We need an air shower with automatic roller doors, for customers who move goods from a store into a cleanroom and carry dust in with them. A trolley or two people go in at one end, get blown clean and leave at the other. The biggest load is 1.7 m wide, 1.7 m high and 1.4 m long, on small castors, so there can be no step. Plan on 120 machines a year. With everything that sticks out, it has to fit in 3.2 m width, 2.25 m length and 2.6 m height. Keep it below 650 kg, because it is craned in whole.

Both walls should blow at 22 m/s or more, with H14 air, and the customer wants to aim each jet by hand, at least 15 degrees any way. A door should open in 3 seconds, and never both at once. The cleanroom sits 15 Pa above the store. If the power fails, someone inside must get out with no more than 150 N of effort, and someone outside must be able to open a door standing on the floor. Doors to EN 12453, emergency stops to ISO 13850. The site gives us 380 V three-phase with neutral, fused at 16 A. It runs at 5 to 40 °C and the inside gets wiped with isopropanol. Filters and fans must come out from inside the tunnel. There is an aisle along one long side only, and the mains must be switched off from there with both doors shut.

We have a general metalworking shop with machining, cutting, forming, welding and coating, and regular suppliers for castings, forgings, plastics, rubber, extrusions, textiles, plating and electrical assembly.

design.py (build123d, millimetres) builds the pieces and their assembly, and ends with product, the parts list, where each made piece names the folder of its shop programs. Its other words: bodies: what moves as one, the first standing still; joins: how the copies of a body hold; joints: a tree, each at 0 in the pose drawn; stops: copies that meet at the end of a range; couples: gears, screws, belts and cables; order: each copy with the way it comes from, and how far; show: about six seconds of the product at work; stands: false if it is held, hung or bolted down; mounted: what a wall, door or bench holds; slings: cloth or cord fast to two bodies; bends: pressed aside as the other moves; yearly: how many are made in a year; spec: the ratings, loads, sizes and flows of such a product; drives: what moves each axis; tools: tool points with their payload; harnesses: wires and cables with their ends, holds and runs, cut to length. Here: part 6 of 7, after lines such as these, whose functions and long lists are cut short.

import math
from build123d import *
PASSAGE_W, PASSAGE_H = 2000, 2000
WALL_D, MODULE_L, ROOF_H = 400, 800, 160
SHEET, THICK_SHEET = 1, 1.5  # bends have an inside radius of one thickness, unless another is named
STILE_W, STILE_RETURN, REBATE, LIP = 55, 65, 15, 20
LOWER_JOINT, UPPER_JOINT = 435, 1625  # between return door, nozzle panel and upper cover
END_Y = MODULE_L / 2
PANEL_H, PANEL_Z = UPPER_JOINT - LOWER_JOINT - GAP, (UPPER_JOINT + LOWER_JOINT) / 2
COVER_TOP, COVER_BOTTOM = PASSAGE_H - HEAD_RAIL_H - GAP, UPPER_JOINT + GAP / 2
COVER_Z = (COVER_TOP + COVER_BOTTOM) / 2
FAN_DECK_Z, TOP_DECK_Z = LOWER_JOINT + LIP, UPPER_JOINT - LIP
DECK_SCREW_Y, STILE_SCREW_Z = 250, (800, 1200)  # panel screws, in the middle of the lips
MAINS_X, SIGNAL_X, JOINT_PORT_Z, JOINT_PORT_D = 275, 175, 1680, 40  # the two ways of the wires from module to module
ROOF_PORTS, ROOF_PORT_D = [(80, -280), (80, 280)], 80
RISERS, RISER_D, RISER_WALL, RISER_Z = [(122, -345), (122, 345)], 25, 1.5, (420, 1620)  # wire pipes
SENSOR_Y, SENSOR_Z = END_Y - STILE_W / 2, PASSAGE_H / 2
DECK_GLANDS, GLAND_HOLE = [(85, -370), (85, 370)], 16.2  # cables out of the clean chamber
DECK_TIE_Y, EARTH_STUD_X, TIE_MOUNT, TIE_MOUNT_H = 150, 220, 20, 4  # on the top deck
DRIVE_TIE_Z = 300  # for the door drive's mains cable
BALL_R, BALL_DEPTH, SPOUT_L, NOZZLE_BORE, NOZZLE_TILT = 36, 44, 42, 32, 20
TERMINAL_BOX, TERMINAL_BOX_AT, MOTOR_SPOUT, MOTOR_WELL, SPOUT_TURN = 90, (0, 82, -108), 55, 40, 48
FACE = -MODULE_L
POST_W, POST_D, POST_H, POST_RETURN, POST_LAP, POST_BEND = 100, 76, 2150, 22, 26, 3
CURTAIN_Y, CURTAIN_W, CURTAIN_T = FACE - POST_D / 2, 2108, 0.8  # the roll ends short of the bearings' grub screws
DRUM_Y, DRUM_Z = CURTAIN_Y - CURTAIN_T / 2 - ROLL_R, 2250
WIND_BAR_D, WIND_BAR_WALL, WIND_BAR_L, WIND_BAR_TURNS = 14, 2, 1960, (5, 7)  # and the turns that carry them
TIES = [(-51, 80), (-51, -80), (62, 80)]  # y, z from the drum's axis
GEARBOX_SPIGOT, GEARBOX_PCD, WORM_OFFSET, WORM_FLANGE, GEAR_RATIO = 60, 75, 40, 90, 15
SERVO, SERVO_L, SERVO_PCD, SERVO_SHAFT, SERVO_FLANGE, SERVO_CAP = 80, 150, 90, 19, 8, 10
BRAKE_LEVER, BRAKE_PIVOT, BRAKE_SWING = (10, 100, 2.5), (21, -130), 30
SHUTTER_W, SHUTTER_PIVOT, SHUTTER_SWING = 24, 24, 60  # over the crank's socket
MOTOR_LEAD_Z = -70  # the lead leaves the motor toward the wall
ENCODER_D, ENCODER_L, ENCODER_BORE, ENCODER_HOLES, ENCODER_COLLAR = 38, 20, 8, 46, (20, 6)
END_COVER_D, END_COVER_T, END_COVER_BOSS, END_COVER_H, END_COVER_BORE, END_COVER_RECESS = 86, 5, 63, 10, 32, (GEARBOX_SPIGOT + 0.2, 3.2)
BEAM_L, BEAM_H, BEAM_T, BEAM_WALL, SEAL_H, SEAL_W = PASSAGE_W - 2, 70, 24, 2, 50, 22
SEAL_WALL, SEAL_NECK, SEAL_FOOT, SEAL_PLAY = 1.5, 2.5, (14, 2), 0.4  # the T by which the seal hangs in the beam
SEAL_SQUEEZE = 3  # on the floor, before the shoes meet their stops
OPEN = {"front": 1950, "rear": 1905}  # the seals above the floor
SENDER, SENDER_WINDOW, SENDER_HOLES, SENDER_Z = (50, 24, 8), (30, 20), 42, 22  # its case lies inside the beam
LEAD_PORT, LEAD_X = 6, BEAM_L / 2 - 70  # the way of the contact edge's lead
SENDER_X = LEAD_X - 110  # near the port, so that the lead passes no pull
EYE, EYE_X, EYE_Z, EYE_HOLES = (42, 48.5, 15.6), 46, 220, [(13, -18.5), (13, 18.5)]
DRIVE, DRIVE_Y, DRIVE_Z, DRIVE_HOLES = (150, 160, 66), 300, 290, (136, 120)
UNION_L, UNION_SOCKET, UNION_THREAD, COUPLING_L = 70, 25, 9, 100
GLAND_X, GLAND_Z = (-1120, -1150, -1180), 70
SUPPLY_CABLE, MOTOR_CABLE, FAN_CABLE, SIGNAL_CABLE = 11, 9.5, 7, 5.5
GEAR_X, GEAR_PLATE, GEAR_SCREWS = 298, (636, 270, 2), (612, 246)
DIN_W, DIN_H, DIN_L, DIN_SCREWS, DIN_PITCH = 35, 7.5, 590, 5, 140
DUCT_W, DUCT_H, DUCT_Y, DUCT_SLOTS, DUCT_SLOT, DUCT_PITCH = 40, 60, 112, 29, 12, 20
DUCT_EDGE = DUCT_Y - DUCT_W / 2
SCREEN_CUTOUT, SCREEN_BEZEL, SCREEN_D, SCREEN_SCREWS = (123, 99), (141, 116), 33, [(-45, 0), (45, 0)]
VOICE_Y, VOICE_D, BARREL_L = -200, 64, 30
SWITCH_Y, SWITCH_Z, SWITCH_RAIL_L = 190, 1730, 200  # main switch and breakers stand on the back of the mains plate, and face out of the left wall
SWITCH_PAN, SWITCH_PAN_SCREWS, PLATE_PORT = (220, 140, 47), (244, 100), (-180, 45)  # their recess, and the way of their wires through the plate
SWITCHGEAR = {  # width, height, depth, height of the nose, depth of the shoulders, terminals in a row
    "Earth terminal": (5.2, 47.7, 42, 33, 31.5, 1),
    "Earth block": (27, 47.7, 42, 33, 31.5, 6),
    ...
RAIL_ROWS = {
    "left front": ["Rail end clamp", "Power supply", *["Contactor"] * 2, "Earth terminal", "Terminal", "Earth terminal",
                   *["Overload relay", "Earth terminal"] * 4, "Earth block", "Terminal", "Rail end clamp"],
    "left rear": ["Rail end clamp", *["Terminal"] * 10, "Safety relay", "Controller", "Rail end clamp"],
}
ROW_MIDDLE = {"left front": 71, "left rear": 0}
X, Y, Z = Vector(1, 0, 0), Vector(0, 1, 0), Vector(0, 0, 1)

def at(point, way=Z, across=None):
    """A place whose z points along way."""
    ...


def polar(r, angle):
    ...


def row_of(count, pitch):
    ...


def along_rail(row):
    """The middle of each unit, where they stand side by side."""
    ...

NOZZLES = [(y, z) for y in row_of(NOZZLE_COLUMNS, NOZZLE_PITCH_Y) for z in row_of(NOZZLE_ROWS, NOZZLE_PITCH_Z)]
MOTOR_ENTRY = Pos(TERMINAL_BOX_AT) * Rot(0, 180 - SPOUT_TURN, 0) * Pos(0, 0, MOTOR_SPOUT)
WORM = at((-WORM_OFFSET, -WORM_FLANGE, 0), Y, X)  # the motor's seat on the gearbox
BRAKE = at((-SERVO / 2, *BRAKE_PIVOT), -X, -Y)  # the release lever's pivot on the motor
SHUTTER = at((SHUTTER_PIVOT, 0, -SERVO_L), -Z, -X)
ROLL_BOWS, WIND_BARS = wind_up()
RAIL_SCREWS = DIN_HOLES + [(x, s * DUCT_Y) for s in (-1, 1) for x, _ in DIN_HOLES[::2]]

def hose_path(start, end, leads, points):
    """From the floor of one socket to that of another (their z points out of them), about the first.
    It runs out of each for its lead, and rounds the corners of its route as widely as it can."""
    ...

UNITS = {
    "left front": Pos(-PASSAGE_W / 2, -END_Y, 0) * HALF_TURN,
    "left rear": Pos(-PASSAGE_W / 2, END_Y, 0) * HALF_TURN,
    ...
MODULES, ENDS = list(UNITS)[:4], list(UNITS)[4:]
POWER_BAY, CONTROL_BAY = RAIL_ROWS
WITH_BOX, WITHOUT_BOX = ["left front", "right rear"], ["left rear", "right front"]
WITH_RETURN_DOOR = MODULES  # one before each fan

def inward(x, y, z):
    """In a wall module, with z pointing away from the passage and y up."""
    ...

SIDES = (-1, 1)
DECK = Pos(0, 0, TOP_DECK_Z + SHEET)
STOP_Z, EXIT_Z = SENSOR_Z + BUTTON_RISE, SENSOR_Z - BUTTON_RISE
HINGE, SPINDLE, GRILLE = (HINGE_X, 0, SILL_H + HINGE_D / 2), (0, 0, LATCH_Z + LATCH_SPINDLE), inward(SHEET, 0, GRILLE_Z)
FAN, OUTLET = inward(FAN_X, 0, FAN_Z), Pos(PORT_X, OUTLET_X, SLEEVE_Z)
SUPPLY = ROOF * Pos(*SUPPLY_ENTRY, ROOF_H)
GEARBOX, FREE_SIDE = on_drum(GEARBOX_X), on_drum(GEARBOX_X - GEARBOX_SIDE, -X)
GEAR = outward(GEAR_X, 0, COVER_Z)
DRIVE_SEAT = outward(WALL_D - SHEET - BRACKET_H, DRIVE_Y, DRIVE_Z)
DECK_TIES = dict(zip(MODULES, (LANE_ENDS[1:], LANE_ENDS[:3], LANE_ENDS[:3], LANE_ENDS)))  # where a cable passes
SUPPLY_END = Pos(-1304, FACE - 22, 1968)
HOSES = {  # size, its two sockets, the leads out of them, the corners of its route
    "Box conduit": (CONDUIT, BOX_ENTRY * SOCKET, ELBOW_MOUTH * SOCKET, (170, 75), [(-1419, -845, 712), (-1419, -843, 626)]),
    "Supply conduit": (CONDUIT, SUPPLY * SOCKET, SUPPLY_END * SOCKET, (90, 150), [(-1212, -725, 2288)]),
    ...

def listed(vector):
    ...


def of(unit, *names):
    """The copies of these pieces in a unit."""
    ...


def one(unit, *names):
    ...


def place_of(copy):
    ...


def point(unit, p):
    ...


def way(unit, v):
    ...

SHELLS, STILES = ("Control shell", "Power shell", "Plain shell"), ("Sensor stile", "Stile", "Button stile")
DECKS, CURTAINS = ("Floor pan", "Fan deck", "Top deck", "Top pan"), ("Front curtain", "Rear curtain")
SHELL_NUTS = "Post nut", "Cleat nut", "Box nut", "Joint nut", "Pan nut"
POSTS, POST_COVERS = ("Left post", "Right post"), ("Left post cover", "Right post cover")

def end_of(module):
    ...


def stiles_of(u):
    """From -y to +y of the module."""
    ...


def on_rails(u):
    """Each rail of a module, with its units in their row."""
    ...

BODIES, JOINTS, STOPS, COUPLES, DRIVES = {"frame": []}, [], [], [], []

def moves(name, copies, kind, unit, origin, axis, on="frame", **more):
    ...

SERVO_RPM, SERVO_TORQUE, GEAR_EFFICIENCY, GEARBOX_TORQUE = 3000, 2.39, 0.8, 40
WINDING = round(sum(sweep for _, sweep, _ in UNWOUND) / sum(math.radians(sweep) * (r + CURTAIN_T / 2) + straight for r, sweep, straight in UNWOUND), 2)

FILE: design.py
for u in ENDS:
    door, drum, rotor = f"{u} door", f"{u} drum", f"{u} door motor"
    travel = [-OPEN[u] - SEAL_SQUEEZE, PASSAGE_H - OPEN[u]]
    moves(door, of(u, "Bottom beam", *CURTAINS, "Curtain cord", "Bead screw", "Floor seal", "Contact edge", "Edge sender", "Sender screw", "Beam shoe", "Shoe screw",
                   "Beam grip"), "slide", u, (0, CURTAIN_Y, OPEN[u] + SEAL_H), Z, range=travel)
    moves(drum, of(u, "Drum tube", "Drum disc", "Drive stub", "Idle stub", "Drum key", "Bearing ring", "Bearing grub screw", "Gearbox wheel", "Encoder hub",
                   "Encoder grub screw", "Curtain roll", "Bar pocket", "Wind bar", "Bar slider", "Slider screw", "Curtain strip", "Strip screw"), "hinge", u, (0, DRUM_Y, DRUM_Z), X)
    moves(f"{u} brake lever", of(u, "Brake lever"), "hinge", u, (GEARBOX * WORM * BRAKE).position, -Y, range=[0, BRAKE_SWING], holds_by="hand")
    moves(f"{u} crank shutter", of(u, "Crank shutter"), "hinge", u, (GEARBOX * WORM * SHUTTER).position, Z, range=[0, SHUTTER_SWING], holds_by="hand")
    moves(rotor, of(u, "Door motor shaft", "Gearbox worm"), "hinge", u, (GEARBOX * WORM).position, Z)
    STOPS += [{"joint": door, "at": value, "between": [one(u, "Beam shoe"), stop]} for value, stop in zip(travel, of(u, "Door stop"))]
    COUPLES += [{"follows": drum, "drive": door, "ratio": WINDING, "between": of(u, "Curtain roll", *CURTAINS), "friction": True},
                {"follows": rotor, "drive": drum, "ratio": GEAR_RATIO, "between": of(u, "Gearbox worm", "Gearbox wheel"), "unit": True}]
    DRIVES.append({"joint": door, "by": of(u, "Door motor", "Door motor shaft"), "brake": True,
                   "rated": round(SERVO_TORQUE * GEAR_RATIO * GEAR_EFFICIENCY * 1000 * math.radians(WINDING), -1),
                   "peak": round(GEARBOX_TORQUE * 1000 * math.radians(WINDING), -1), "speed": round(SERVO_RPM * 6 / GEAR_RATIO / WINDING, -1)})

# Fans: a wheel of 250 at 2800 r/min gives 600 m3/h at 700 Pa, which leaves eight bores of 32 at 26 m/s.
FAN_RPM, FAN_TORQUE = 2800, 1.26
for u in MODULES:
    moves(f"{u} fan", of(u, "Fan motor shaft", "Wheel hub", "Wheel disc", "Wheel blade", "Wheel shroud", "Wheel washer", "Wheel screw"), "hinge", u, FAN.position, X)
    DRIVES.append({"joint": f"{u} fan", "by": of(u, "Fan motor", "Fan motor shaft"), "rated": FAN_TORQUE, "peak": 2 * FAN_TORQUE, "speed": FAN_RPM * 6, "brake": False})
    for ball, seal, (y, z) in zip(of(u, "Nozzle ball"), of(u, "Nozzle seal"), NOZZLES):
        moves(f"nozzle {ball.split('-')[1]}", [ball], "ball", u, (BALL_DEPTH, y, PANEL_Z + z), X, range=[-NOZZLE_TILT, NOZZLE_TILT], holds_by=[seal, ball])
for u in WITH_RETURN_DOOR:
    door, latch = f"{u} return door", f"{u} latch"
    moves(door, of(u, "Return door", "Hinge door leaf", "Latch housing", "Prefilter", "Prefilter retainer", "Retainer stud", "Retainer nut"),
          "hinge", u, HINGE, -Y, range=[0, 90], after={latch: 90}, holds_by="hand")
    moves(latch, of(u, "Latch lever", "Latch tongue"), "hinge", u, SPINDLE, X, on=door, range=[0, 90], holds_by=of(u, "Latch housing", "Latch lever"))
moves("main switch", of(POWER_BAY, "Switch knob"), "hinge", "front", place_of("Switch knob-1").position, -X, range=[0, 90],
      holds_by=of(POWER_BAY, "Isolator", "Switch knob"))  # on as drawn; the isolator has a detent at each end


def put(unit, direction, travel, *names, part=slice(None)):
    copies = of(unit, *names)[part]
    return [{"put": copies, "from": way(unit, direction), "travel": travel}] if copies else []


def run_in(unit, name, travel=20, part=slice(None)):
    """Screws, nuts and fittings come along their own axes."""
    steps = {}
    for copy in of(unit, name)[part]:
        steps.setdefault(tuple(listed(Plane(place_of(copy)).z_dir)), []).append(copy)
    return [{"put": copies, "from": list(axis), "travel": travel} for axis, copies in steps.items()]


def reach_in(unit, name, travel=20, part=slice(None), lift=0):
    """What is fitted inside a wall comes from the passage into the module's middle, sideways to its axis, and then along this."""
    steps = {}
    for copy in of(unit, name)[part]:
        place = place_of(copy)
        freed = place * Pos(0, 0, travel)
        module = min(MODULES, key=lambda m: (UNITS[m].position - freed.position).length)
        y = (UNITS[module].inverse() * freed).position.Y
        aside = Vector(0, max(-DECK_SCREW_Y, min(y, DECK_SCREW_Y)) - y, lift)
        path = [listed(freed.position - place.position), *([way(module, aside)] if aside.length > 1 else []), way(module, -X * (WALL_D + 50))]
        steps.setdefault(str(path), {"put": [], "path": path})["put"].append(copy)
    return list(steps.values())


def lead_in(unit, name, *path, part=slice(None)):
    copies = of(unit, name)[part]
    return [{"put": copies, "path": [way(unit, move) for move in path]}] if copies else []


def lay(unit, how, *names):
    return [{"put": [copy], "in_place": how} for copy in of(unit, *names)]


def group(unit, name, steps, *path, **more):
    """Built aside, then brought in; path leads from its place outward."""
    name = f"{unit} {name}"
    return [{"group": name, "steps": steps}, {"put": [f"@{name}"], "path": [way(unit, move) for move in path], **more}] if steps else []


def cabinet_steps(u):
    bracket = [{"put": [copy], "from": way(u, -X), "travel": 200} for copy, module in zip(of("front", "Conduit bracket"), MODULES[::2]) if module == u]
    stiles = [step for k, copy in enumerate(stiles_of(u)) for step in group(u, f"stile {k + 1}", [
        {"put": [copy]}, *put(u, X, 20, "Stile lip", part=slice(k, k + 1))], -X * 80)]
    seat = [*put(u, X, 10, "Filter wall"), *put(u, X, 30, "Seat rail"), *run_in(u, "Clamp nut", 30), *put(u, X, 30, "Seat upright"), *put(u, -X, 10, "Filter guide")]
    return group(u, "cabinet", [
        *put(u, Z, 10, *SHELLS), *put(u, -X, 420, "Wall rib", "Drive bracket"), *bracket, *[step for name in SHELL_NUTS for step in run_in(u, name, 10)],
        *put(u, -X, 420, "Floor pan"), *put(u, Z, 40, "Base channel"), *put(u, -X, 420, "Fan deck"),
        *group(u, "filter wall", seat, Z * 1600),
        *group(u, "top deck", [*put(u, Z, 10, "Top deck"), *put(u, -Z, 20, "Earth stud")], -X * 420),
        *put(u, Z, 1600, "Riser pipe"), *put(u, Z, 420, "Gear angle"),
        *group(u, "top pan", [*put(u, Z, 10, "Top pan"), *put(u, -Z, 80, "Lifting bar")], Z * 100),
        *stiles, *put(u, -X, 30, "Sill", "Head rail"), *put(u, X, 20, "Panel standoff"),
        *lay(u, "poured", "Chamber sealant", "Deck sealant"), *put(u, Z, 10, "Roof grommet"),
        *put(u, Z, 20, "Tie mount", "Plug tie mount"), *reach_in(u, "Wall tie mount", 150),
        *reach_in(u, "Deck gland", 60), *reach_in(u, "Gland nut"), *reach_in(u, "Deck plug", 50), *reach_in(u, "Riser plug", 36),
    ], X * 500)


def fan_steps(u):
    wheel = [*put(u, X, 10, "Wheel hub"), *put(u, X, 30, "Wheel disc"), *put(u, X, 30, "Wheel blade"), *put(u, X, 10, "Wheel shroud")]
    fan = [
        *put(u, X, 10, "Scroll drive plate"), *put(u, X, 20, "Scroll wrap"), *put(u, X, 100, "Scroll tongue"), *put(u, X, 20, "Scroll inlet plate"),
        *put(u, Z, 20, "Outlet flange"), *put(u, -Z, 90, "Fan rail"),
        *put(u, -X, 50, "Fan motor", "Fan motor cowl", "Fan motor shaft"), *run_in(u, "Fan motor bolt"),
        *group(u, "wheel", wheel, X * 110), *run_in(u, "Wheel washer"), *run_in(u, "Wheel screw"),
        *put(u, X, 50, "Inlet cone"), *put(u, X, 10, "Inlet guard"), *run_in(u, "Inlet screw"),
    ]
    return [
        *run_in(u, "Fan mount", 25), *group(u, "blower", fan, Z * 53, -X * 400), *run_in(u, "Mount nut"),
        *lead_in(u, "Outlet sleeve", -X * 150, -Z * 45, -X * 250),
        *reach_in(u, "Sleeve bolt", 15, slice(0, 4)), *reach_in(u, "Sleeve bolt", 500, slice(4, 8)),
        *run_in(u, "Motor union", 12), *reach_in(u, "Foot union", 30), *lay(u, "threaded", "Fan conduit"),
    ]


def roof_steps(u):
    below = next(module for module in WITHOUT_BOX if end_of(module) == u)
    rails = [step for k in (0, 1) for step in group(u, f"rail {k + 1}", [
        *put(u, Z, 10, "Roof rail", part=slice(k, k + 1)), *run_in(u, "Roof nut", 30, slice(k, None, 2)), *run_in(below, "Roof stud", 30, slice(k, None))], -Z * 80)]
    return group(u, "roof", [
        *put(u, Z, 10, "Roof pan"), *run_in(u, "Ridge nut", 10), *put(u, -Z, 170, "Roof rib", "Conduit hanger"), *put(u, -Z, 170, "Roof cap"),
        *rails, *put(u, -Z, 30, "Cross bar"),
        *run_in(u, "Tie mount", 30, slice(1)), *lead_in(u, "Tie mount", Z * 30, -Y * 150, -Z * 100, part=slice(1, None)),
        *lead_in(u, "Lamp", -Z * 30, X * 320, -Z * 150), *run_in(u, "Lamp screw"), *run_in(u, "Roof plug"),
        *run_in(u, "Lintel brush"), *run_in(u, "Lintel screw", 40),
    ], Z * 200)


def lifting_steps(u):
    return [*lead_in(u, "Lifting post", -X * 300, -Z * 200), *reach_in(u, "Lifting post bolt", 110), *run_in(u, "Lifting post screw")]


LEFT, RIGHT = slice(0, 1), slice(1, 2)


def door_steps(u):
    drum, bearings = put(u, Z, 10, "Drum tube"), []
    for k, (name, s) in enumerate(zip(("Drive stub", "Idle stub"), SIDES)):
        pair = slice(2 * k, 2 * k + 2)
        drum += group(u, name.lower(), [*put(u, X, 10, name), *put(u, X * -s, 230, "Drum disc", part=pair)], X * s * 250)
        bearings += group(u, f"bearing {k + 1}", [
            *put(u, X, 10, "Bearing housing", "Bearing ring", part=slice(k, None, 2)), *run_in(u, "Bearing bolt", 35, pair)], X * s * 200)
    beam = [
        *put(u, Z, 10, "Bottom beam"), *put(u, X, BEAM_L + 10, "Floor seal"), *put(u, X, BEAM_L + 10, "Contact edge"),
        *run_in(u, "Edge sender"), *run_in(u, "Sender screw"), *run_in(u, "Beam grip"),
    ]
    bars = []
    for k in range(len(WIND_BARS)):
        own, pair = slice(k, k + 1), slice(2 * k, 2 * k + 2)
        bars += group(u, f"wind bar {k + 1}", [
            *put(u, Z, 10, "Bar pocket", part=own), *put(u, X, WIND_BAR_L + 10, "Wind bar", part=own),
            *run_in(u, "Bar slider", 30, pair), *run_in(u, "Slider screw", part=pair)], X * (BEAM_L + 200))
    curtain = [
        *run_in(u, "Curtain strip"), *run_in(u, "Strip screw"), *lay(u, "wound", "Curtain roll", *CURTAINS), *bars,
        *put(u, X, BEAM_L + 200, "Curtain cord"), *group(u, "beam", beam, X * (BEAM_L + 200)), *run_in(u, "Bead screw"),
        *put(u, -X, 50, "Beam shoe", part=LEFT), *put(u, X, 50, "Beam shoe", part=RIGHT), *run_in(u, "Shoe screw"),
    ]
    gear = [
        *put(u, X, 10, "Torque plate"), *run_in(u, "Torque bush"), *run_in(u, "Bush sleeve"), *put(u, -X, 10, "Gearbox mount"),
        *put(u, -X, 20, "Gearbox housing", "Gearbox wheel", "Gearbox worm"), *run_in(u, "Gearbox screw", 60),
    ]
    ties = [step for k in range(len(TIES)) for step in group(u, f"tie {k + 1}", [
        *put(u, Z, 10, "Tie tube", part=slice(k, k + 1)), *run_in(u, "Tie plug", part=slice(k, None, len(TIES)))], Z * TIES[k][1])]
    head = [
        *drum, *curtain, *bearings, *put(u, X, 30, "Idle head plate"), *put(u, -X, 170, "Drive head plate"),
        *run_in(u, "Bearing nut", 15), *ties, *run_in(u, "Tie screw"), *run_in(u, "Bearing grub screw", 40),
    ]
    posts, covers = [], []
    tilt = {"at": point(u, (0, FACE - POST_D, POST_H)), "axis": way(u, -X), "angle": 12}  # a cover's top goes in under the tie, then its foot swings home
    for k, (s, name, lid) in enumerate(zip(SIDES, POSTS, POST_COVERS)):
        own, pair = slice(k, k + 1), slice(2 * k, 2 * k + 2)
        outer, inner = ([*put(u, Z, 50, "Entry guide", part=slice(n, n + 1)), *run_in(u, "Guide screw", part=slice(2 * n, 2 * n + 2))] for n in (2 * k, 2 * k + 1))
        posts += group(u, name.lower(), [
            *put(u, Z, 10, name), *run_in(u, "Cleat nut", 10, pair), *put(u, -Y, 80, "Door stop", part=pair), *put(u, -Y, 20, "Inner brush", part=own), *inner], -Y * 50)
        covers += group(u, lid.lower(), [*put(u, Z, 10, lid), *put(u, Y, 20, "Outer brush", part=own), *outer], -Z * 30, -Y * 130, turn=tilt)
    return [
        *posts, *run_in(u, "Post bolt"), *put(u, -Y, 80, "Post cleat"), *run_in(u, "Cleat bolt", 14),
        *group(u, "head", head, -Y * 250), *run_in(u, "Tail screw"),
        *run_in(u, "Drum key"), *group(u, "gear", gear, -X * 170), *run_in(u, "Torque bolt", 22),
        *put(u, -Z, 45, "Door motor", "Door motor shaft", "Brake lever", "Crank shutter"), *run_in(u, "Door motor screw"),
        *run_in(u, "End cover", 40), *run_in(u, "End cover screw"), *put(u, -X, 30, "Encoder", "Encoder hub"), *run_in(u, "Encoder screw"),
        *run_in(u, "Encoder grub screw"), *covers, *run_in(u, "Post screw", 12), *put(u, -Y, 20, "Door eye", "Eye reflector"), *run_in(u, "Eye screw", 25),
        *put(u, -Y, 100, "Post bracket"), *run_in(u, "Bracket bolt", 14), *run_in(u, "Crank clip"), *run_in(u, "Crank clip screw", 25), *put(u, -Z, 150, "Hand crank"),
        *put(u, Z, 250, "Roll hood"), *run_in(u, "Hood screw"),
    ]


def box_steps(u):
    return [
        *run_in(u, "Control box", 100), *run_in(u, "Box screw"), *run_in(u, "Interlock board", 130), *run_in(u, "Board screw"),
        *run_in(u, "Conduit elbow"), *reach_in(u, "Elbow nut", 150), *run_in(u, "Box union"), *lay(u, "threaded", "Box conduit"),
        *run_in(u, "Spare plug"), *put(u, -Y, 20, "Signal gland", "Motor gland", "Door tie mount"), *reach_in(u, "Gland nut", 150, lift=50),
    ]


def lid_steps(u):
    lid = [*put(u, Y, 10, "Control lid"), *run_in(u, "Button tag")]
    for name in ("Close", "Stop", "Open"):
        lid += [*run_in(u, f"{name} button", 25), *put(u, Y, 40, f"{name} contacts")]
    return [*group(u, "lid", lid, -Y * 50), *run_in(u, "Lid screw", 25), *run_in(u, "Lid hinge"), *run_in(u, "Lid hinge screw")]


def supply_steps(u="front"):
    return [
        *run_in(u, "Supply union"), *run_in(u, "Supply nut"), *lay(u, "threaded", "Supply conduit"), *put(u, -Z, 30, "Supply gland"),
        *reach_in(u, "Ceiling union", 30), *reach_in(u, "Ceiling nut", 45),
        *run_in(u, "Conduit clip"), *run_in(u, "Clip bolt", 40), *run_in(u, "Clip nut"),
        *lay(u, "threaded", "Right ceiling conduit"), *put(u, -X, 30, "Conduit coupling", part=LEFT),
        *lay(u, "threaded", "Middle ceiling conduit"), *put(u, -X, 30, "Conduit coupling", part=RIGHT), *lay(u, "threaded", "Left ceiling conduit"),
    ]


def switchgear_steps(u):
    """The units slide on from one end of their rail, and the plate is wired on the bench."""
    handle = {"Isolator-1": of(u, "Switch handle", "Switch knob")}
    *back, front = ([{"put": [unit, *handle.get(unit, [])], "from": listed(-Plane(place_of(rail)).x_dir), "travel": DIN_L + 20} for unit in units[::-1]]
                    for rail, units in on_rails(u).items())
    gear = [*put(u, X, 10, "Gear plate"), *put(u, -X, 20, "DIN rail", "Wire duct", "Plate grommet"), *run_in(u, "Rail screw", 70, slice(len(RAIL_SCREWS))), *front,
            *run_in(u, "Switch rail"), *run_in(u, "Rail screw", 70, slice(len(RAIL_SCREWS), None)), *sum(back, [])]
    return [*group(u, "switchgear", gear, -X * WALL_D), *run_in(u, "Gear plate screw")]


def control_steps(u):
    return [
        *lead_in(u, "Door drive", -X * 250, -Y * 80, -X * 200), *reach_in(u, "Drive screw", 100),
        *run_in(u, "Presence sensor", 50), *reach_in(u, "Sensor nut", 45),
        *run_in(u, "Inside stop button", 25), *reach_in(u, "Inside stop contacts", -25),
        *run_in(u, "Exit button", 25), *reach_in(u, "Exit contacts", -25),
    ]

def closing_steps(u):
    hepa = put(u, X, 10, "HEPA pack")
    for k, direction in enumerate((-Z, Y, Z, -Y)):
        hepa += put(u, direction, 30, "HEPA bar", part=slice(k, k + 1))
    nozzles = [
        *put(u, X, 10, "Nozzle panel"), *put(u, -X, 40, "Nozzle bowl"), *put(u, X, 40, "Nozzle ball"), *put(u, X, 50, "Nozzle ring"),
        *put(u, X, 20, "Nozzle seal"),
    ]
    flap = [
        *put(u, X, 10, "Return door"), *put(u, -X, 40, "Retainer stud"), *put(u, -Z, 10, "Hinge door leaf", "Hinge sill leaf"),
        *put(u, -X, 30, "Latch housing", "Latch lever"), *put(u, X, 10, "Latch tongue"),
        *run_in(u, "Prefilter", 40), *run_in(u, "Prefilter retainer"), *run_in(u, "Retainer nut"),
    ]
    hooked = {"at": point(u, (REBATE + SHEET, 0, LOWER_JOINT - LIP)), "axis": way(u, Y), "angle": 2.5}  # tongue first, then the hinge swings onto the sill
    upper = [
        *put(u, X, 10, "Screen cover", "Upper cover"), *put(u, -X, 40, "Touch panel"), *put(u, X, 40, "Screen bracket"), *run_in(u, "Screen screw"),
        *put(u, -X, 40, "Voice unit"), *run_in(u, "Panel nut", 35),
    ]
    return [
        *group(u, "HEPA filter", hepa + put(u, X, 10, "HEPA gasket"), -X * 220),
        *put(u, -X, 220, "Clamp spacer"), *put(u, -X, 220, "Filter clamp"), *run_in(u, "Clamp screw", 220),
        *group(u, "return flap", flap, -Z * 14, -X * 60, turn=hooked),
        *put(u, -X, 20, "Panel gasket"), *group(u, "nozzles", nozzles, -X * 90), *run_in(u, "Panel screw"),
        *reach_in(u, "Earth nut", 45, slice(1)), *lead_in(u, "Earth nut", Z * 40, Y * 200, -X * WALL_D, -Z * 100, part=slice(1, None)),
        *run_in(u, "Duct lid", 250), *group(u, "upper cover", upper, -X * 50), *run_in(u, "Cover screw"),
        *run_in(u, "Switch pan", 60), *run_in(u, "Pan screw"),
    ]


ORDER = [
    *cabinet_steps("left front"), *cabinet_steps("left rear"), *roof_steps("front"), *cabinet_steps("right front"), *cabinet_steps("right rear"), *roof_steps("rear"),
    *[step for u in WITH_BOX for step in reach_in(u, "Joint bolt", 170) + reach_in(u, "Joint grommet", 170, lift=50)],
    *[step for u in ENDS for step in reach_in(u, "Roof bolt", 90) + lead_in(u, "Ridge bolt", -Y * 110, -Z * 120)],
    *run_in("front", "Joint grommet"),
    *[step for u in MODULES for step in lifting_steps(u)],
    *[step for u in ENDS for step in door_steps(u) + box_steps(u)],
    *[step for u in MODULES for step in fan_steps(u) + control_steps(u)],
    *switchgear_steps(POWER_BAY), *switchgear_steps(CONTROL_BAY), *supply_steps(), *lid_steps("front"), *lid_steps("rear"),
    *[step for u in MODULES for step in closing_steps(u)],
]


# ======== Wiring ========
# Supplies: 380 V 3 N PE from the site, 16 A fuse, by the supply cable to the isolator and the earth terminal.
#   The isolator and the three breakers are worked from outside, in the recess of the left wall.
#   Fan breaker D6, contactor 1, four overload relays: four fan motors, 1.0 A each, by the wall loom.
#   Door breaker C10, contactor 2: 230 V to both door drives, 5.5 A each, one at a time, by the front drive cable and the wall loom, which also earths walls and roof.
#   Control breaker C4, power supply: 24 V, 3.2 of 5 A, by the control loom to controller, safety relay, interlock boards, beams and lamps;
#   the touch panel and the voice unit hang on the controller's two ports.
# At each door: motor, brake, rotor encoder and crank switch on the drive, by the hybrid motor cable; drum encoder and door eye on its inputs, by their cables;
#   the contact edge by its lead to the sender, and on by radio. The interlock board passes a call to the drive only while the other door is shut
#   and the controller releases it; the controller or the blue button shuts the door.
# The three stop buttons lie in series on both channels of the safety relay, which drops both contactors and watches their mirror contacts.
#   Its safe 24 V also feeds the controller's outputs to fans and doors, and each drive's safe torque off input, in series with that motor's crank switch:
#   nothing drives a door while a stop is latched (ISO 13850) or its crank is in (EN 12453).
#   After a stop or a power cut it comes back only as a blue button or the exit button is let go, with all stops released; the reset moves nothing.
# The exit button inside is a call to the controller, which ends the blow and opens the door that was last used, through the interlock.
#   Without power the curtain is lifted by its grips from inside, or wound up with brake lever and hand crank from outside.
# Two wires on one terminal share a twin ferrule.

def lead(copy, place, by="lead", **more):
    """A cable's end on a piece; it leaves along the place's z, and its cores stand along x."""
    plane = Plane(place)
    return {**({"on": copy} if copy else {}), "by": by, "at": listed(plane.origin), "out": listed(plane.z_dir), "row": listed(plane.x_dir), **more}


def points(unit, *route):
    return [point(unit, p) for p in route]


def dressed(start, *via, cover=None, within=None):
    return {"via": [start, 0, *via], "dressed": True, **({"cover": cover} if cover else {}), **({"in": within} if within else {})}


def run_through(harness):
    """A breakout at which nothing branches off and no cover ends is only a point on the way."""
    for name, hold in list(harness.get("holds", {}).items()):
        pair = [run for run in harness["runs"] if isinstance(run, dict) and run.get("dressed") and name in run["via"]]
        if hold.keys() == {"at", "along"} and len(pair) == 2 and pair[0].get("cover") == pair[1].get("cover"):
            back, on = ([stop for stop in run["via"][::1 if run["via"][0] == name else -1] if stop not in (0, name)] for run in pair)
            harness["runs"] = [run for run in harness["runs"] if run not in pair] + [dressed(*back[::-1], hold["at"], *on, cover=pair[0].get("cover"))]
            del harness["holds"][name]
    return harness


def inside(unit, name, count=16):
    """Points along a conduit, from its first union to its second."""
    _, start, end, *_ = HOSES[name]
    path, mouth = hose_path(*HOSES[name][1:]), Pos(0, 0, -UNION_SOCKET + 5)
    return [point(unit, place.position) for place in (start * mouth, *[start * Pos(path @ (k / count)) for k in range(count + 1)], end * mouth)]


# ---- Cables

def cable(kind, d, start, end, circuit, cores):
    return [{"kind": kind, "d": d, "from": start, "to": end,
             "cores": [[f"{circuit} {net}".strip(), str(pin), str(pin), colour, amps] for pin, (net, colour, amps) in enumerate(cores, 1)]}]


def door_cable(u, name, start, kind, d, cores, plug, k, route, lengths, pads=()):
    """It hangs beside the post, enters the fan bay by gland k, and rises to the drive."""
    module, x = WITH_BOX[ENDS.index(u)], GLAND_X[k]
    socket = DRIVE_SEAT * at((row_of(len(GLAND_X), -38)[k], -DRIVE[1] / 2, DRIVE[2] / 3), -Y, X)
    ties = {pad: {"tie": pad, "at": listed((place_of(pad) * Pos(0, 0, TIE_MOUNT_H + d / 2)).position), "along": listed(-Z)} for pad in pads}
    *tied, hanging, inside = lengths
    return {
        "name": f"{u.title()} {name.lower()} cable", "after": one(module, "Drive screw"),
        "ends": {"unit": lead(one(u, name), UNITS[u] * start),
                 "drive": lead(one(module, "Door drive"), UNITS[module] * socket, f"{plug} {len(cores)}", fitted_in_place=True)},
        "holds": {"gland": {"by": of(u, "Signal gland", "Motor gland")[k], "at": point(u, (x, FACE - 8, GLAND_Z)), "along": way(u, Y)}, **ties},
        "runs": [["unit", *[stop for pair in zip(tied, pads) for stop in pair], hanging, *points(u, *route), "gland", inside, "drive"]],
        "cables": cable(kind, d, "unit", "drive", f"{u} door", cores),
    }


def edge_lead(u):
    """From the end of the contact edge up into the bottom beam, and to the back of the sender in a bow, which gives the length to plug it in outside."""
    sole, end_x = UNITS[u] * Pos(0, CURTAIN_Y, OPEN[u] + SEAL_H), BEAM_L / 2 - 30
    low, high, behind = -14, 48, -6.5
    route = [(end_x, 0, low), (LEAD_X, 0, low), (LEAD_X, 0, high), (SENDER_X + 55, 0, high), (SENDER_X + 30, behind, SENDER_Z), (SENDER_X, behind, SENDER_Z)]
    return {
        "name": f"{u.title()} edge lead", "after": one(u, "Contact edge"),
        "ends": {"edge": lead(one(u, "Contact edge"), sole * at((end_x, 0, SEAL_W - SEAL_WALL - SEAL_H), Z, Y), pitch=1.5),
                 "sender": lead(one(u, "Edge sender"), sole * at((SENDER_X, BEAM_T / 2 - SENDER[2], SENDER_Z), -Y, Z), "JST PH 2", fitted_in_place=True)},
        "runs": [dressed("edge", *[listed((sole * Pos(p)).position) for p in route], "sender", cover="sleeve")],
        "wires": [[f"{u} edge {pin}", f"edge.{pin}", f"sender.{pin}", f"AWG26 {colour}", 0.001] for pin, colour in enumerate(("brown", "white"), 1)],
    }


def beam_nets(module):
    """The receivers are in the left wall, the senders in the right."""
    return ["24V", "0V", f"{end_of(module)} beam"][:3 if module.startswith("left") else 2]


def stop_nets(k):
    """Both channels into and out of the k-th stop button: front, rear, inside."""
    return [f"stop {channel}{k + step}" for channel in "AB" for step in (0, 1)]


def inline_plug(u, side, toward, nets, mate):
    """One half of a plug pair that lies on the top deck, before the gland on that side."""
    place = UNITS[u] * DECK * at((DECK_GLANDS[0][0], side * (DECK_TIE_Y + 90), 10), Y * toward, X)
    return lead(None, place, f"Superseal {len(nets)}", mates=mate, fitted_in_place=True)


def stile_cable(u, name, side, length, high, nets):
    """From a unit in the hollow stile up the riser pipe, and out of the clean chamber by a gland."""
    k = SIDES.index(side)
    (x, y), beside = RISERS[k], polar((RISER_D + SIGNAL_CABLE) / 2, side * 135)
    ties = {f"tie {n}": {"tie": of(u, "Riser pipe")[k], "at": point(u, (x + beside[0], y + beside[1], z)), "along": listed(Z)} for n, z in enumerate(range(round(high) + 100, 1500, 130), 1)}
    gland_copy = of(u, "Deck gland")[name != "Presence sensor"]
    return {
        "name": f"{one(u, name)} cable", "after": of(u, "Sensor nut", "Inside stop contacts", "Exit contacts")[-1],
        "ends": {"unit": lead(one(u, name), UNITS[u] * inward(length, side * SENSOR_Y, high)),
                 "plug": inline_plug(u, side, side, nets, f"Control loom.{one(u, name)}")},
        "holds": {**ties, "gland": {"by": gland_copy, "at": listed(place_of(gland_copy).position + Z * 8), "along": listed(Z)}},
        "runs": [["unit", 140, *[stop for hold in ties for stop in (131, hold)][1:], 135, "gland", 130, "plug"]],
        "cables": cable(f"{len(nets)}x0.34 cable", SIGNAL_CABLE, "unit", "plug", "", zip(nets, ("brown", "blue", "black", "white"), [0.05] * 4)),
    }


def port_cable(name, port_x, socket, length, u=CONTROL_BAY):
    """From a port of the controller to a unit in the cover, with slack to take the cover off."""
    port = place_of("Controller-1") * Pos(port_x, 0, SWITCHGEAR["Controller"][2])
    cores = [("24V", "brown", 0.3), ("0V", "white", 0.3), (f"{name.lower()} A", "green", 0.02), (f"{name.lower()} B", "yellow", 0.02)]
    return {
        "name": f"{name} cable", "after": one(u, "Duct lid"),
        "ends": {"port": lead("Controller-1", port, "pluggable 3.81 4", keyed="coding pin"),
                 "unit": lead(f"{name}-1", UNITS[u] * socket, "pluggable 3.81 4", keyed="coding pin")},
        "runs": [["port", length, "unit"]],
        "cables": cable("4x0.25 screened twisted cable", SIGNAL_CABLE, "port", "unit", "", cores),
    }


MOTOR_CORES = [("U", "brown", 4), ("V", "black", 4), ("W", "grey", 4), ("PE", "green-yellow", 0), ("brake+", "red", 0.5), ("brake-", "white", 0.5),
               ("rotor encoder+", "pink 0.34 mm2", 0.15), ("rotor encoder-", "violet 0.34 mm2", 0.15),  # this pair has a screen of its own, and carries supply and data
               ("crank switch in", "orange 0.34 mm2", 0.05), ("crank switch out", "yellow 0.34 mm2", 0.05)]
ENCODER_CORES = [("encoder 24V", "brown", 0.1), ("encoder 0V", "white", 0.1), ("data A", "green", 0.02), ("data B", "yellow", 0.02)]
EYE_CORES = [("eye 24V", "brown", 0.1), ("eye 0V", "blue", 0.1), ("beam free", "black", 0.02)]
# Both cables are tied to the wall behind the circle of the crank and the hand on it, and hang free below.
MOTOR_ROUTE = [(-1152, -815, 1540), (-1122, -830, 1400), (-1118, -835, 1100), (-1112, -860, 700), (-1106, -890, 400), (-1125, -900, 200)]
ENCODER_ROUTE = [(-1150, -830, 1500), (-1110, -845, 1380), (-1108, -850, 1100), (-1092, -890, 800), (-1085, -895, 500), (-1090, -910, 220)]
HARNESSES = [harness for u in ENDS for harness in (
    door_cable(u, "Door eye", at((-PASSAGE_W / 2 - EYE_X - EYE[0] / 2, FACE - POST_D - EYE[2] / 2, EYE_Z), -X, Z),
               "3x0.34 cable", SIGNAL_CABLE, EYE_CORES, "M8", 0, [], (215, 355)),
    door_cable(u, "Encoder", FREE_SIDE * at((0, -ENCODER_D / 2, END_COVER_H + ENCODER_L - 8), -Y, X),
               "4x0.25 screened cable", SIGNAL_CABLE, ENCODER_CORES, "M12", 1, ENCODER_ROUTE, (345, 238, 1700, 300), of(u, "Door tie mount")[:-1]),
    door_cable(u, "Door motor", GEARBOX * WORM * at((SERVO / 2, 0, MOTOR_LEAD_Z), X, Y),
               "10x0.75 screened hybrid servo cable", MOTOR_CABLE, MOTOR_CORES, "M17", 2, MOTOR_ROUTE, (320, 1825, 270), of(u, "Door tie mount")[-1:]),
)]
EXIT_NETS = ["24V", "exit", "24V", "reset"]  # its two contacts
STILE_UNITS = [(u, "Presence sensor", 1 if u in WITH_BOX else -1, 42, SENSOR_Z, beam_nets(u)) for u in MODULES]
STILE_UNITS += [(CONTROL_BAY, "Inside stop contacts", 1, 45, STOP_Z, stop_nets(3)), (POWER_BAY, "Exit contacts", -1, 45, EXIT_Z, EXIT_NETS)]
HARNESSES += [*map(edge_lead, ENDS), *[stile_cable(*unit) for unit in STILE_UNITS]]
HARNESSES += [port_cable("Touch panel", -35, inward(SCREEN_D, 0, COVER_Z - 41), 270), port_cable("Voice unit", 0, inward(BARREL_L, VOICE_Y, COVER_Z), 230)]


# ---- Single wires on the two plates

ABOVE, BELOW, WIRE_Z = 1, -1, GEAR_X - MAINS_X  # rows of terminals, and the height of their mouths above the plate
HIGH_MOUTHS = {"Overload relay": 45}  # it stands on its rail adapter
PHASES = {"L": "brown", "L1": "brown", "L2": "black", "L3": "grey", "N": "blue"}
CIRCUITS = {"mains": (2.5, 10), "main": (2.5, 10), "door": (1.5, 5.5), "drive": (1.5, 5.5), "fans": (1.5, 4), "blow": (1.5, 4), "fan": (1, 1), "control": (1, 0.6)}  # mm2, A


def wire(net, start, end, amps=None):
    """Size, colour and current follow from the net's name."""
    circuit, *_, pole = net.split(">")[0].split() * 2
    if pole in PHASES:
        return [net, start, end, f"{CIRCUITS[circuit][0]} mm2 {PHASES[pole]} 600 V", CIRCUITS[circuit][1]]
    size, usual = {"PE": ("2.5 mm2 green-yellow", 0), "24V": ("0.75 mm2 red", 0.3), "0V": ("0.75 mm2 white", 0.7), "lamps": ("0.75 mm2 orange", 0.7)}.get(pole, ("0.75 mm2 violet", 0.1))
    return [net, start, end, size, amps if amps and net in ("24V", "0V") else usual]


def row_name(copy, side):
    return f"{copy} {'above' if side == ABOVE else 'below'}"


def terminal_at(copy, side, pin):
    kind = copy.rpartition("-")[0]
    w, h, *_, poles = SWITCHGEAR[kind]
    return place_of(copy) * at((row_of(poles, w / poles)[pin - 1], side * h / 2, HIGH_MOUTHS.get(kind, WIRE_Z) - DIN_H), Y * side, X)


def terminals(copy, side, pins):
    """Ferrules in these terminals of a unit on the rails."""
    places = {str(pin): terminal_at(copy, side, pin) for pin in pins}
    first, last = (places[str(pin)] for pin in (min(pins), max(pins)))
    return lead(copy, Pos((last.position - first.position) / 2) * first, "ferrule", pins={pin: listed(place.position) for pin, place in places.items()})


def on_plate(u, x, y, z=WIRE_Z):
    return point(u, (GEAR * Pos(x, y, z)).position)


def through_duct(u, side, ends):
    """Breakouts in the duct, the runs from one to the next, and those out of the nearest slot to each end."""
    forks, runs = {}, []
    for name, end in ends.items():
        slot = round(((UNITS[u] * GEAR).inverse() * Pos(end["at"])).position.X / DUCT_PITCH)
        breakout = f"{'upper' if side == ABOVE else 'lower'} slot {slot + DUCT_SLOTS // 2 + 1}"
        forks[breakout] = {"at": on_plate(u, slot * DUCT_PITCH, side * DUCT_Y), "along": listed(Y)}
        runs.append(dressed(breakout, on_plate(u, slot * DUCT_PITCH, side * (DUCT_EDGE - 5)), name))
    return forks, runs + [dressed(a, b, within=of(u, "Wire duct")[SIDES.index(side)]) for a, b in zip(forks, list(forks)[1:])]


def row_ends(units, side):
    """The nets in one row of these units' terminals, and the ends that reach them."""
    k = (ABOVE, BELOW).index(side)
    nets = {copy: {pin: net for pin, net in enumerate(both[k], 1) if net} for copy, both in units.items() if both[k]}
    return nets, {row_name(copy, side): terminals(copy, side, pins) for copy, pins in nets.items()}


def behind_plate(harness, u, units, duct):
    """On the switch rail the wires run along under the row and up round its end, and pass the plate's grommet to the upper duct."""
    (port_x, port_y), depth, low = PLATE_PORT, -GEAR_PLATE[2] - WIRE_Z, SWITCH_Z - COVER_Z - 80
    rows, chain = [], []
    harness["holds"]["port"] = {"at": on_plate(u, port_x, port_y - 10, depth), "along": listed(Z)}
    for side in (BELOW, ABOVE):
        nets, ends = row_ends(units, side)
        harness["ends"] |= ends
        rows += zip(ends, nets.values())
        for name, end in ends.items():
            if side == BELOW:
                chain.append(f"under {name}")
                harness["holds"][chain[-1]] = {"at": [*end["at"][:2], COVER_Z + low], "along": listed(Y)}
            harness["runs"].append(dressed(chain[-1] if side == BELOW else "port", name))
    harness["runs"] += [dressed(a, b) for a, b in zip(chain, chain[1:])]
    harness["runs"] += [dressed(chain[-1], *[on_plate(u, SWITCH_RAIL_L / 2 - SWITCH_Y, y, depth) for y in (low, port_y - 10)], "port"),
                        dressed("port", on_plate(u, port_x, port_y, -10), on_plate(u, port_x, port_y), on_plate(u, port_x, DUCT_Y), duct)]
    return rows


def plate_harness(name, u, round_end, units, behind=None):
    """Each net is looped from terminal to terminal. The wires pass from one duct to the other round one end of the row."""
    harness, rows, joint = {"name": name, "after": on_rails(u)[one(u, "DIN rail")][0], "ends": {}, "holds": {}, "runs": [], "wires": []}, [], []
    for side in (ABOVE, BELOW):
        nets, ends = row_ends(units, side)
        forks, runs = through_duct(u, side, ends)
        harness["ends"] |= ends
        harness["holds"] |= forks
        harness["runs"] += runs
        rows += list(zip(ends, nets.values()))[::side * round_end]
        joint.append(list(forks)[::round_end][-1])
    across = ROW_MIDDLE[u] + along_rail(RAIL_ROWS[u])[::round_end][-1] + round_end * 19
    across = round(across / DUCT_PITCH) * DUCT_PITCH if abs(across) < DIN_L / 2 else across
    harness["runs"].append(dressed(joint[0], *[on_plate(u, across, side * DUCT_Y) for side in (ABOVE, BELOW)], joint[1], cover="ties"))
    reached = {}
    for end, nets in (behind_plate(harness, u, behind, joint[0]) if behind else []) + rows:
        harness["wires"] += [wire(net, reached[net], f"{end}.{pin}", 3.2) for pin, net in nets.items() if net in reached]
        reached |= {net: f"{end}.{pin}" for pin, net in nets.items()}
    return harness


def three_phase(circuit):
    return [f"{circuit} L{k}" for k in (1, 2, 3)]


def box_nets(u):
    other = ENDS[1 - ENDS.index(u)]
    return ["24V", "0V", f"{u} release", f"{u} auto", f"{other} shut", f"{u} shut", f"{u} call", f"{u} close", "reset", "safe 24V", *stop_nets(1 + ENDS.index(u))]


LINK = ["24V", "0V", "fan coil", "door coil", "overloads whole", "contactors off"]  # between the two plates
TRIPS = ["24V", "overload 1 whole", "overload 2 whole", "overload 3 whole", "overloads whole"]
DRIVE_SUPPLY, LAMP_NETS = ["drive L", "drive N"], ["lamps", "0V"]
SERVED = [("power plate", "link", LINK), *[(f"{end} box", "box", box_nets(end)) for end in ENDS],  # by the cables that leave the control plate
          *[(one(u, "Presence sensor"), "signal", beam_nets(u)) for u in sorted(MODULES, key=end_of)],
          ("Inside stop contacts-1", "signal", stop_nets(3)), ("Exit contacts-1", "signal", EXIT_NETS), *[(f"{end} lamp", "lamp", LAMP_NETS) for end in ENDS]]
FIELD_NETS = [net for *_, nets in SERVED for net in nets]
FIELD = {copy: FIELD_NETS[6 * k:6 * k + 6] for k, copy in enumerate(of(CONTROL_BAY, "Terminal"))}
HARNESSES.append(plate_harness("Power plate wires", POWER_BAY, -1, {  # the nets above and below each unit
    "Power supply-1": (["24V", None, "0V"], ["PE", "control N", "control L"]),
    "Contactor-1": ([*three_phase("fans"), "24V", "fan coil"], [*three_phase("blow"), "fans off", "0V"]),
    "Contactor-2": (["door L", "door N", None, "fans off", "door coil"], [*DRIVE_SUPPLY, None, "contactors off", "0V"]),
    "Earth terminal-2": (["PE"], []),
    "Terminal-1": (DRIVE_SUPPLY * 2, []),
    **{f"Overload relay-{k + 1}": ([*three_phase("blow"), *TRIPS[k:k + 2]], []) for k in range(len(MODULES))},
    "Terminal-2": (LINK, []),
}, behind={
    "Earth terminal-1": ([], ["PE"]),
    "Isolator-1": ([], [*three_phase("main"), "main N"]),
    "Control breaker-1": (["control N", "control L"], ["main N", "main L2"]),  # the breakers are fed from below
    "Fan breaker-1": (three_phase("fans"), three_phase("main")),
    "Door breaker-1": (["door N", "door L"], ["main N", "main L1"]),
}))
HARNESSES.append(plate_harness("Control plate wires", CONTROL_BAY, 1, {
    **{copy: (nets, []) for copy, nets in FIELD.items()},
    "Safety relay-1": (["24V", "contactors off", "reset", "stop A1", "stop A4", "stop B1", "stop B4"], ["0V", "24V", "safe 24V", "24V", "door coil"]),
    "Controller-1": (["24V", "0V", *[f"{u} {signal}" for u in ENDS for signal in ("call", "shut", "beam")], "overloads whole", "safe 24V", "exit"],
                     ["24V", "lamps", None, "safe 24V", *[f"{u} {signal}" for u in ENDS for signal in ("release", "auto", "close")], "fan coil"]),
}))

MAINS = [*three_phase("mains"), "mains N", "PE"]
SUPPLY_ENDS = {"isolator": terminals("Isolator-1", ABOVE, range(1, 5)), "earth": terminals("Earth terminal-1", ABOVE, [1])}
SUPPLY_JACKET = (GEAR_X + 50, SWITCH_Y + 50, SWITCH_Z + 120)
SUPPLY_ROUTE = [(*ROOF_PORTS[1], PASSAGE_H), (140, 270, COVER_TOP), (GEAR_X - 10, SUPPLY_JACKET[1], COVER_TOP)]  # over the top of the plate
HARNESSES.append({  # its tail hangs out of the supply conduit until the machine is installed
    "name": "Supply cable", "after": "Supply gland-1",
    "ends": {"site": {"by": "open", "at": [-1336, FACE - 22, 1480], "out": [0.2, 0, 1]},
             "jacket": {"by": "strip", "at": point(POWER_BAY, SUPPLY_JACKET), "along": listed(-Z)}, **SUPPLY_ENDS},
    "holds": {hold: {"by": f"Supply {hold}-1", "at": listed((place * Pos(0, 0, 18)).position), "along": listed(Z)}
              for hold, place in (("gland", SUPPLY_END), ("union", SUPPLY))},
    "runs": [["site", 510, "gland"], {"via": ["gland", 554, *inside("front", "Supply conduit")[-2:0:-1], "union"], "in": "Supply conduit-1"},
             ["union", 610, *points(POWER_BAY, *SUPPLY_ROUTE), "jacket"],
             *[dressed("jacket", [*end["at"][:2], SWITCH_Z + 75], name) for name, end in SUPPLY_ENDS.items()]],
    "cables": cable("5x2.5 cable", SUPPLY_CABLE, "site", "jacket", "", zip(MAINS, ("brown", "black", "grey", "blue", "green-yellow"), (10, 5, 4, 6, 0))),
    "wires": [wire(net, f"jacket.{pin}", "earth.1" if net == "PE" else f"isolator.{pin}") for pin, net in enumerate(MAINS, 1)],
})


# ---- The two looms of cables through the walls

FORK_Y, RAMP_Y, OVER_Z = 350, 235, JOINT_PORT_Z + 25  # from a module's middle: where a loom forks, and where it leaves the deck; the height at which it crosses the other
CABLE_Y, CABLE_Z, JACKET_Y, CABLE_BEND = -DUCT_Y - 5, 34, 10 - DUCT_EDGE, 36  # on a plate: the cables in the lower duct, and where their jackets end
LOOM_R, CABLE_R, WIRE_R, RAIL_LOOM_R = 6, 3.5, 2.2, 8  # middles above the tie mounts
LANE_Z = TOP_DECK_Z + SHEET + TIE_MOUNT_H + LOOM_R
PLUG_L, SLACK = {"M12": 40, "M12 power": 46, "Superseal": 20, "screw": 2, "spring": 2}, 1.003
MAINS_SOCKET, SIGNAL_SOCKET = (DRIVE_SEAT * Pos(x, y, DRIVE[2]) for x, y in ((-35, -45), (25, 0)))
CORE_COLOURS = ("brown", "blue", "black", "white", "grey", "pink", "red", "violet", "orange", "green", "yellow", "grey-pink", "red-blue", "white-green")
CABLES = {  # mm2, diameter, amps, colours
    "fan": (1, FAN_CABLE, 1, ("brown", "black", "grey", "green-yellow")),
    "drive": (1.5, 7.1, 5.5, ("brown", "blue", "green-yellow")),
    "link": (0.75, 7.6, 3.2, CORE_COLOURS),
    "box": (0.34, 8.5, 0.4, CORE_COLOURS),
    "lamp": (0.75, 5.6, 0.7, CORE_COLOURS),
    "signal": (0.34, SIGNAL_CABLE, 0.05, CORE_COLOURS),
}
BOARD_TERMINALS = {  # of the interlock board: where each block stands, and its nets
    "J1": ((-19, -47), ["24V", "0V", "RELEASE", "AUTO", "OTHER_SHUT", "SHUT", "CALL", "AUTO_CLOSE", "RESET", "ENABLE",
                        "STOP_A_IN", "STOP_A_OUT", "STOP_B_IN", "STOP_B_OUT"]),
    "J2": ((35, -47), ["FUSED", "0V", "OPEN", "CLOSE", "LIMIT", "ENABLE"]),
    "J3": ((0, 47), ["BLUE", "FUSED", "STOP_B_OUT", "STOP_B_IN", "STOP_A_OUT", "STOP_A_IN", "CALL", "FUSED"]),
}


def new_loom(name):
    return {"name": name, "after": "Left ceiling conduit-1", "ends": {}, "holds": {}, "runs": [], "cables": [], "wires": []}


def fork(loom, name, u, p, along):
    loom["holds"][name] = {"at": point(u, p), "along": way(u, along)}
    return name


def tie(loom, pad, r=LOOM_R):
    place = place_of(pad) * Pos(0, 0, TIE_MOUNT_H + r)
    loom["holds"][pad] = {"tie": pad, "at": listed(place.position), "along": listed(Plane(place).y_dir)}
    return pad


def deck_tie(loom, u, lane, side, r=LOOM_R):
    return tie(loom, of(u, "Tie mount")[DECK_TIES[u].index((lane, side))], r)


def run(loom, start, *route, bend=60, **more):
    """From one end or hold to the next, rounding the corners between them."""
    *turns, end = route
    first, last = (Vector(node["at"]) + Vector(node.get("out", Z)) * PLUG_L.get(node.get("by", "hold").rsplit(" ", 1)[0], 0)
                   for node in map((loom["ends"] | loom["holds"]).get, (start, end)))
    stops, line = [first, *map(Vector, turns), last], []
    length = sum((b - a).length for a, b in zip(stops, stops[1:]))
    for before, corner, after in zip(stops, stops[1:], stops[2:]):
        reach = min(bend, *[(p - corner).length * (0.9 if p in (first, last) else 0.45) for p in (before, after)])
        into, out = ((p - corner).normalized() * reach for p in (before, after))
        half_turn = max(math.radians(180 - into.get_angle(out)) / 2, 0.001)
        line += [corner + into, corner + (into + out) / 2 / (1 + math.cos(half_turn)), corner + out]
        length -= 2 * reach * (1 - half_turn / math.tan(half_turn))
    loom["runs"].append({"via": [start, round(length * SLACK, 1), *map(listed, line), end], **more})
    return end


def sealed(loom, fitting, depth=18):
    """The seal of this union or coupling grips what passes it."""
    place = place_of(fitting) * Pos(0, 0, depth)
    loom["holds"][fitting] = {"by": fitting, "at": listed(place.position), "along": listed(Plane(place).z_dir)}
    return fitting


def in_conduit(loom, u, name, way_in, *way_out):
    return run(loom, *way_in, *inside(u, name)[::-1], *way_out, **{"in": one(u, name)})


def jacket_end(loom, name, place, kind, nets, terminals):
    """Here a cable is stripped, and its cores go on to their terminals."""
    size, _, amps, colours = CABLES[kind]
    loom["ends"][name] = {"by": "strip", "at": listed(place.position), "along": listed(Plane(place).z_dir)}
    loom["runs"] += [dressed(name, end) for end in dict.fromkeys(terminal.rpartition(".")[0] for terminal in terminals)]
    loom["wires"] += [[net, f"{name}.{core}", terminal, f"{size} mm2 {colour}", amps * (net != "PE")]
                      for core, (net, terminal, colour) in enumerate(zip(nets, terminals, colours), 1)]
    return name


def link(loom, start, end, kind, nets):
    size, d, amps, colours = CABLES[kind]
    loom["cables"] += cable(f"{len(nets)}x{size} cable", d, start, end, "", [(net, colour, amps * (net != "PE")) for net, colour in zip(nets, colours)])


def on_rail(loom, name, pins):
    """The ends for these terminals, each a unit and a pin."""
    for unit in dict(pins):
        loom["ends"][f"{name} at {unit}"] = terminals(unit, BELOW, [pin for copy, pin in pins if copy == unit])
    return [f"{name} at {unit}.{pin}" for unit, pin in pins]


def slot_under(u, pins):
    xs = [((UNITS[u] * GEAR).inverse() * terminal_at(unit, BELOW, pin)).position.X for unit, pin in pins]
    return round(sum(xs) / len(xs) / DUCT_PITCH) * DUCT_PITCH


def outgoing(loom, u, cables):
    """Each cable leaves the rail by a slot of its own; gives where its jacket ends."""
    slots = {}
    for end, (kind, nets, pins) in cables.items():
        name = f"{end} jacket"
        slots[name] = max([slot_under(u, pins), *(x + DUCT_PITCH for x in slots.values())])
        jacket_end(loom, name, UNITS[u] * GEAR * at((slots[name], JACKET_Y, CABLE_Z), Y), kind, nets, on_rail(loom, end, pins))
        link(loom, name, end, kind, nets)
    return slots


def gather(loom, u, slots, toward):
    """In the lower duct the cables join one after the other; gives the last of these breakouts."""
    (last, x), *others = list(slots.items())[::toward]
    turns = [on_plate(u, x, CABLE_Y, CABLE_Z)]
    for name, x in others:
        joint = fork(loom, name.replace("jacket", "breakout"), u, (GEAR * Pos(x + toward * CABLE_BEND, CABLE_Y, CABLE_Z)).position, Y)
        run(loom, name, on_plate(u, x, CABLE_Y, CABLE_Z), joint)
        last, turns = run(loom, last, *turns, joint), []
    return last


def to_fan(loom, u, *start):
    """Down the riser pipe, and on in the conduit."""
    loom["ends"][f"{u} fan"] = lead(one(u, "Fan motor"), UNITS[u] * FAN * MOTOR_ENTRY * Pos(0, 0, -MOTOR_WELL), "screw", pitch=3)
    foot = run(loom, *start, point(u, (*RISERS[0], OVER_Z)), sealed(loom, one(u, "Foot union")))
    in_conduit(loom, u, "Fan conduit", [foot], f"{u} fan")


def to_drive(loom, u, *start):
    """Down the other pipe, beside the control box's cable, and over a tie on the end wall."""
    x, y, wall_y = RISERS[1][0], RISERS[1][1] + 5, END_Y - SHEET - TIE_MOUNT_H - CABLE_R
    loom["ends"][f"{u} drive"] = lead(one(u, "Door drive"), UNITS[u] * MAINS_SOCKET, "M12 power 3", fitted_in_place=True)
    down = points(u, (MAINS_X - 25, y, OVER_Z), (x, y, OVER_Z), (x, y, RISER_Z[0] - 25), (x, wall_y, DRIVE_TIE_Z + 30))
    pad = run(loom, *start, *down, tie(loom, one(u, "Wall tie mount"), CABLE_R))
    run(loom, pad, *points(u, (x, wall_y, MAINS_SOCKET.position.Z), (MAINS_SOCKET * Pos(0, 0, 100)).position), f"{u} drive")


def drive_cable(k):
    return {f"{WITH_BOX[k]} drive": ("drive", [*DRIVE_SUPPLY, "PE"], [("Terminal-1", 2 * k + 1), ("Terminal-1", 2 * k + 2), (f"Earth terminal-{k + 2}", 1)])}


def front_drive_cable(u=POWER_BAY):
    loom = new_loom("Front drive cable")
    (jacket, x), = outgoing(loom, u, drive_cable(0)).items()
    to_drive(loom, u, jacket, *[on_plate(u, along, CABLE_Y, DUCT_H - 12) for along in (x, -DIN_L / 2 - 10)])
    return loom
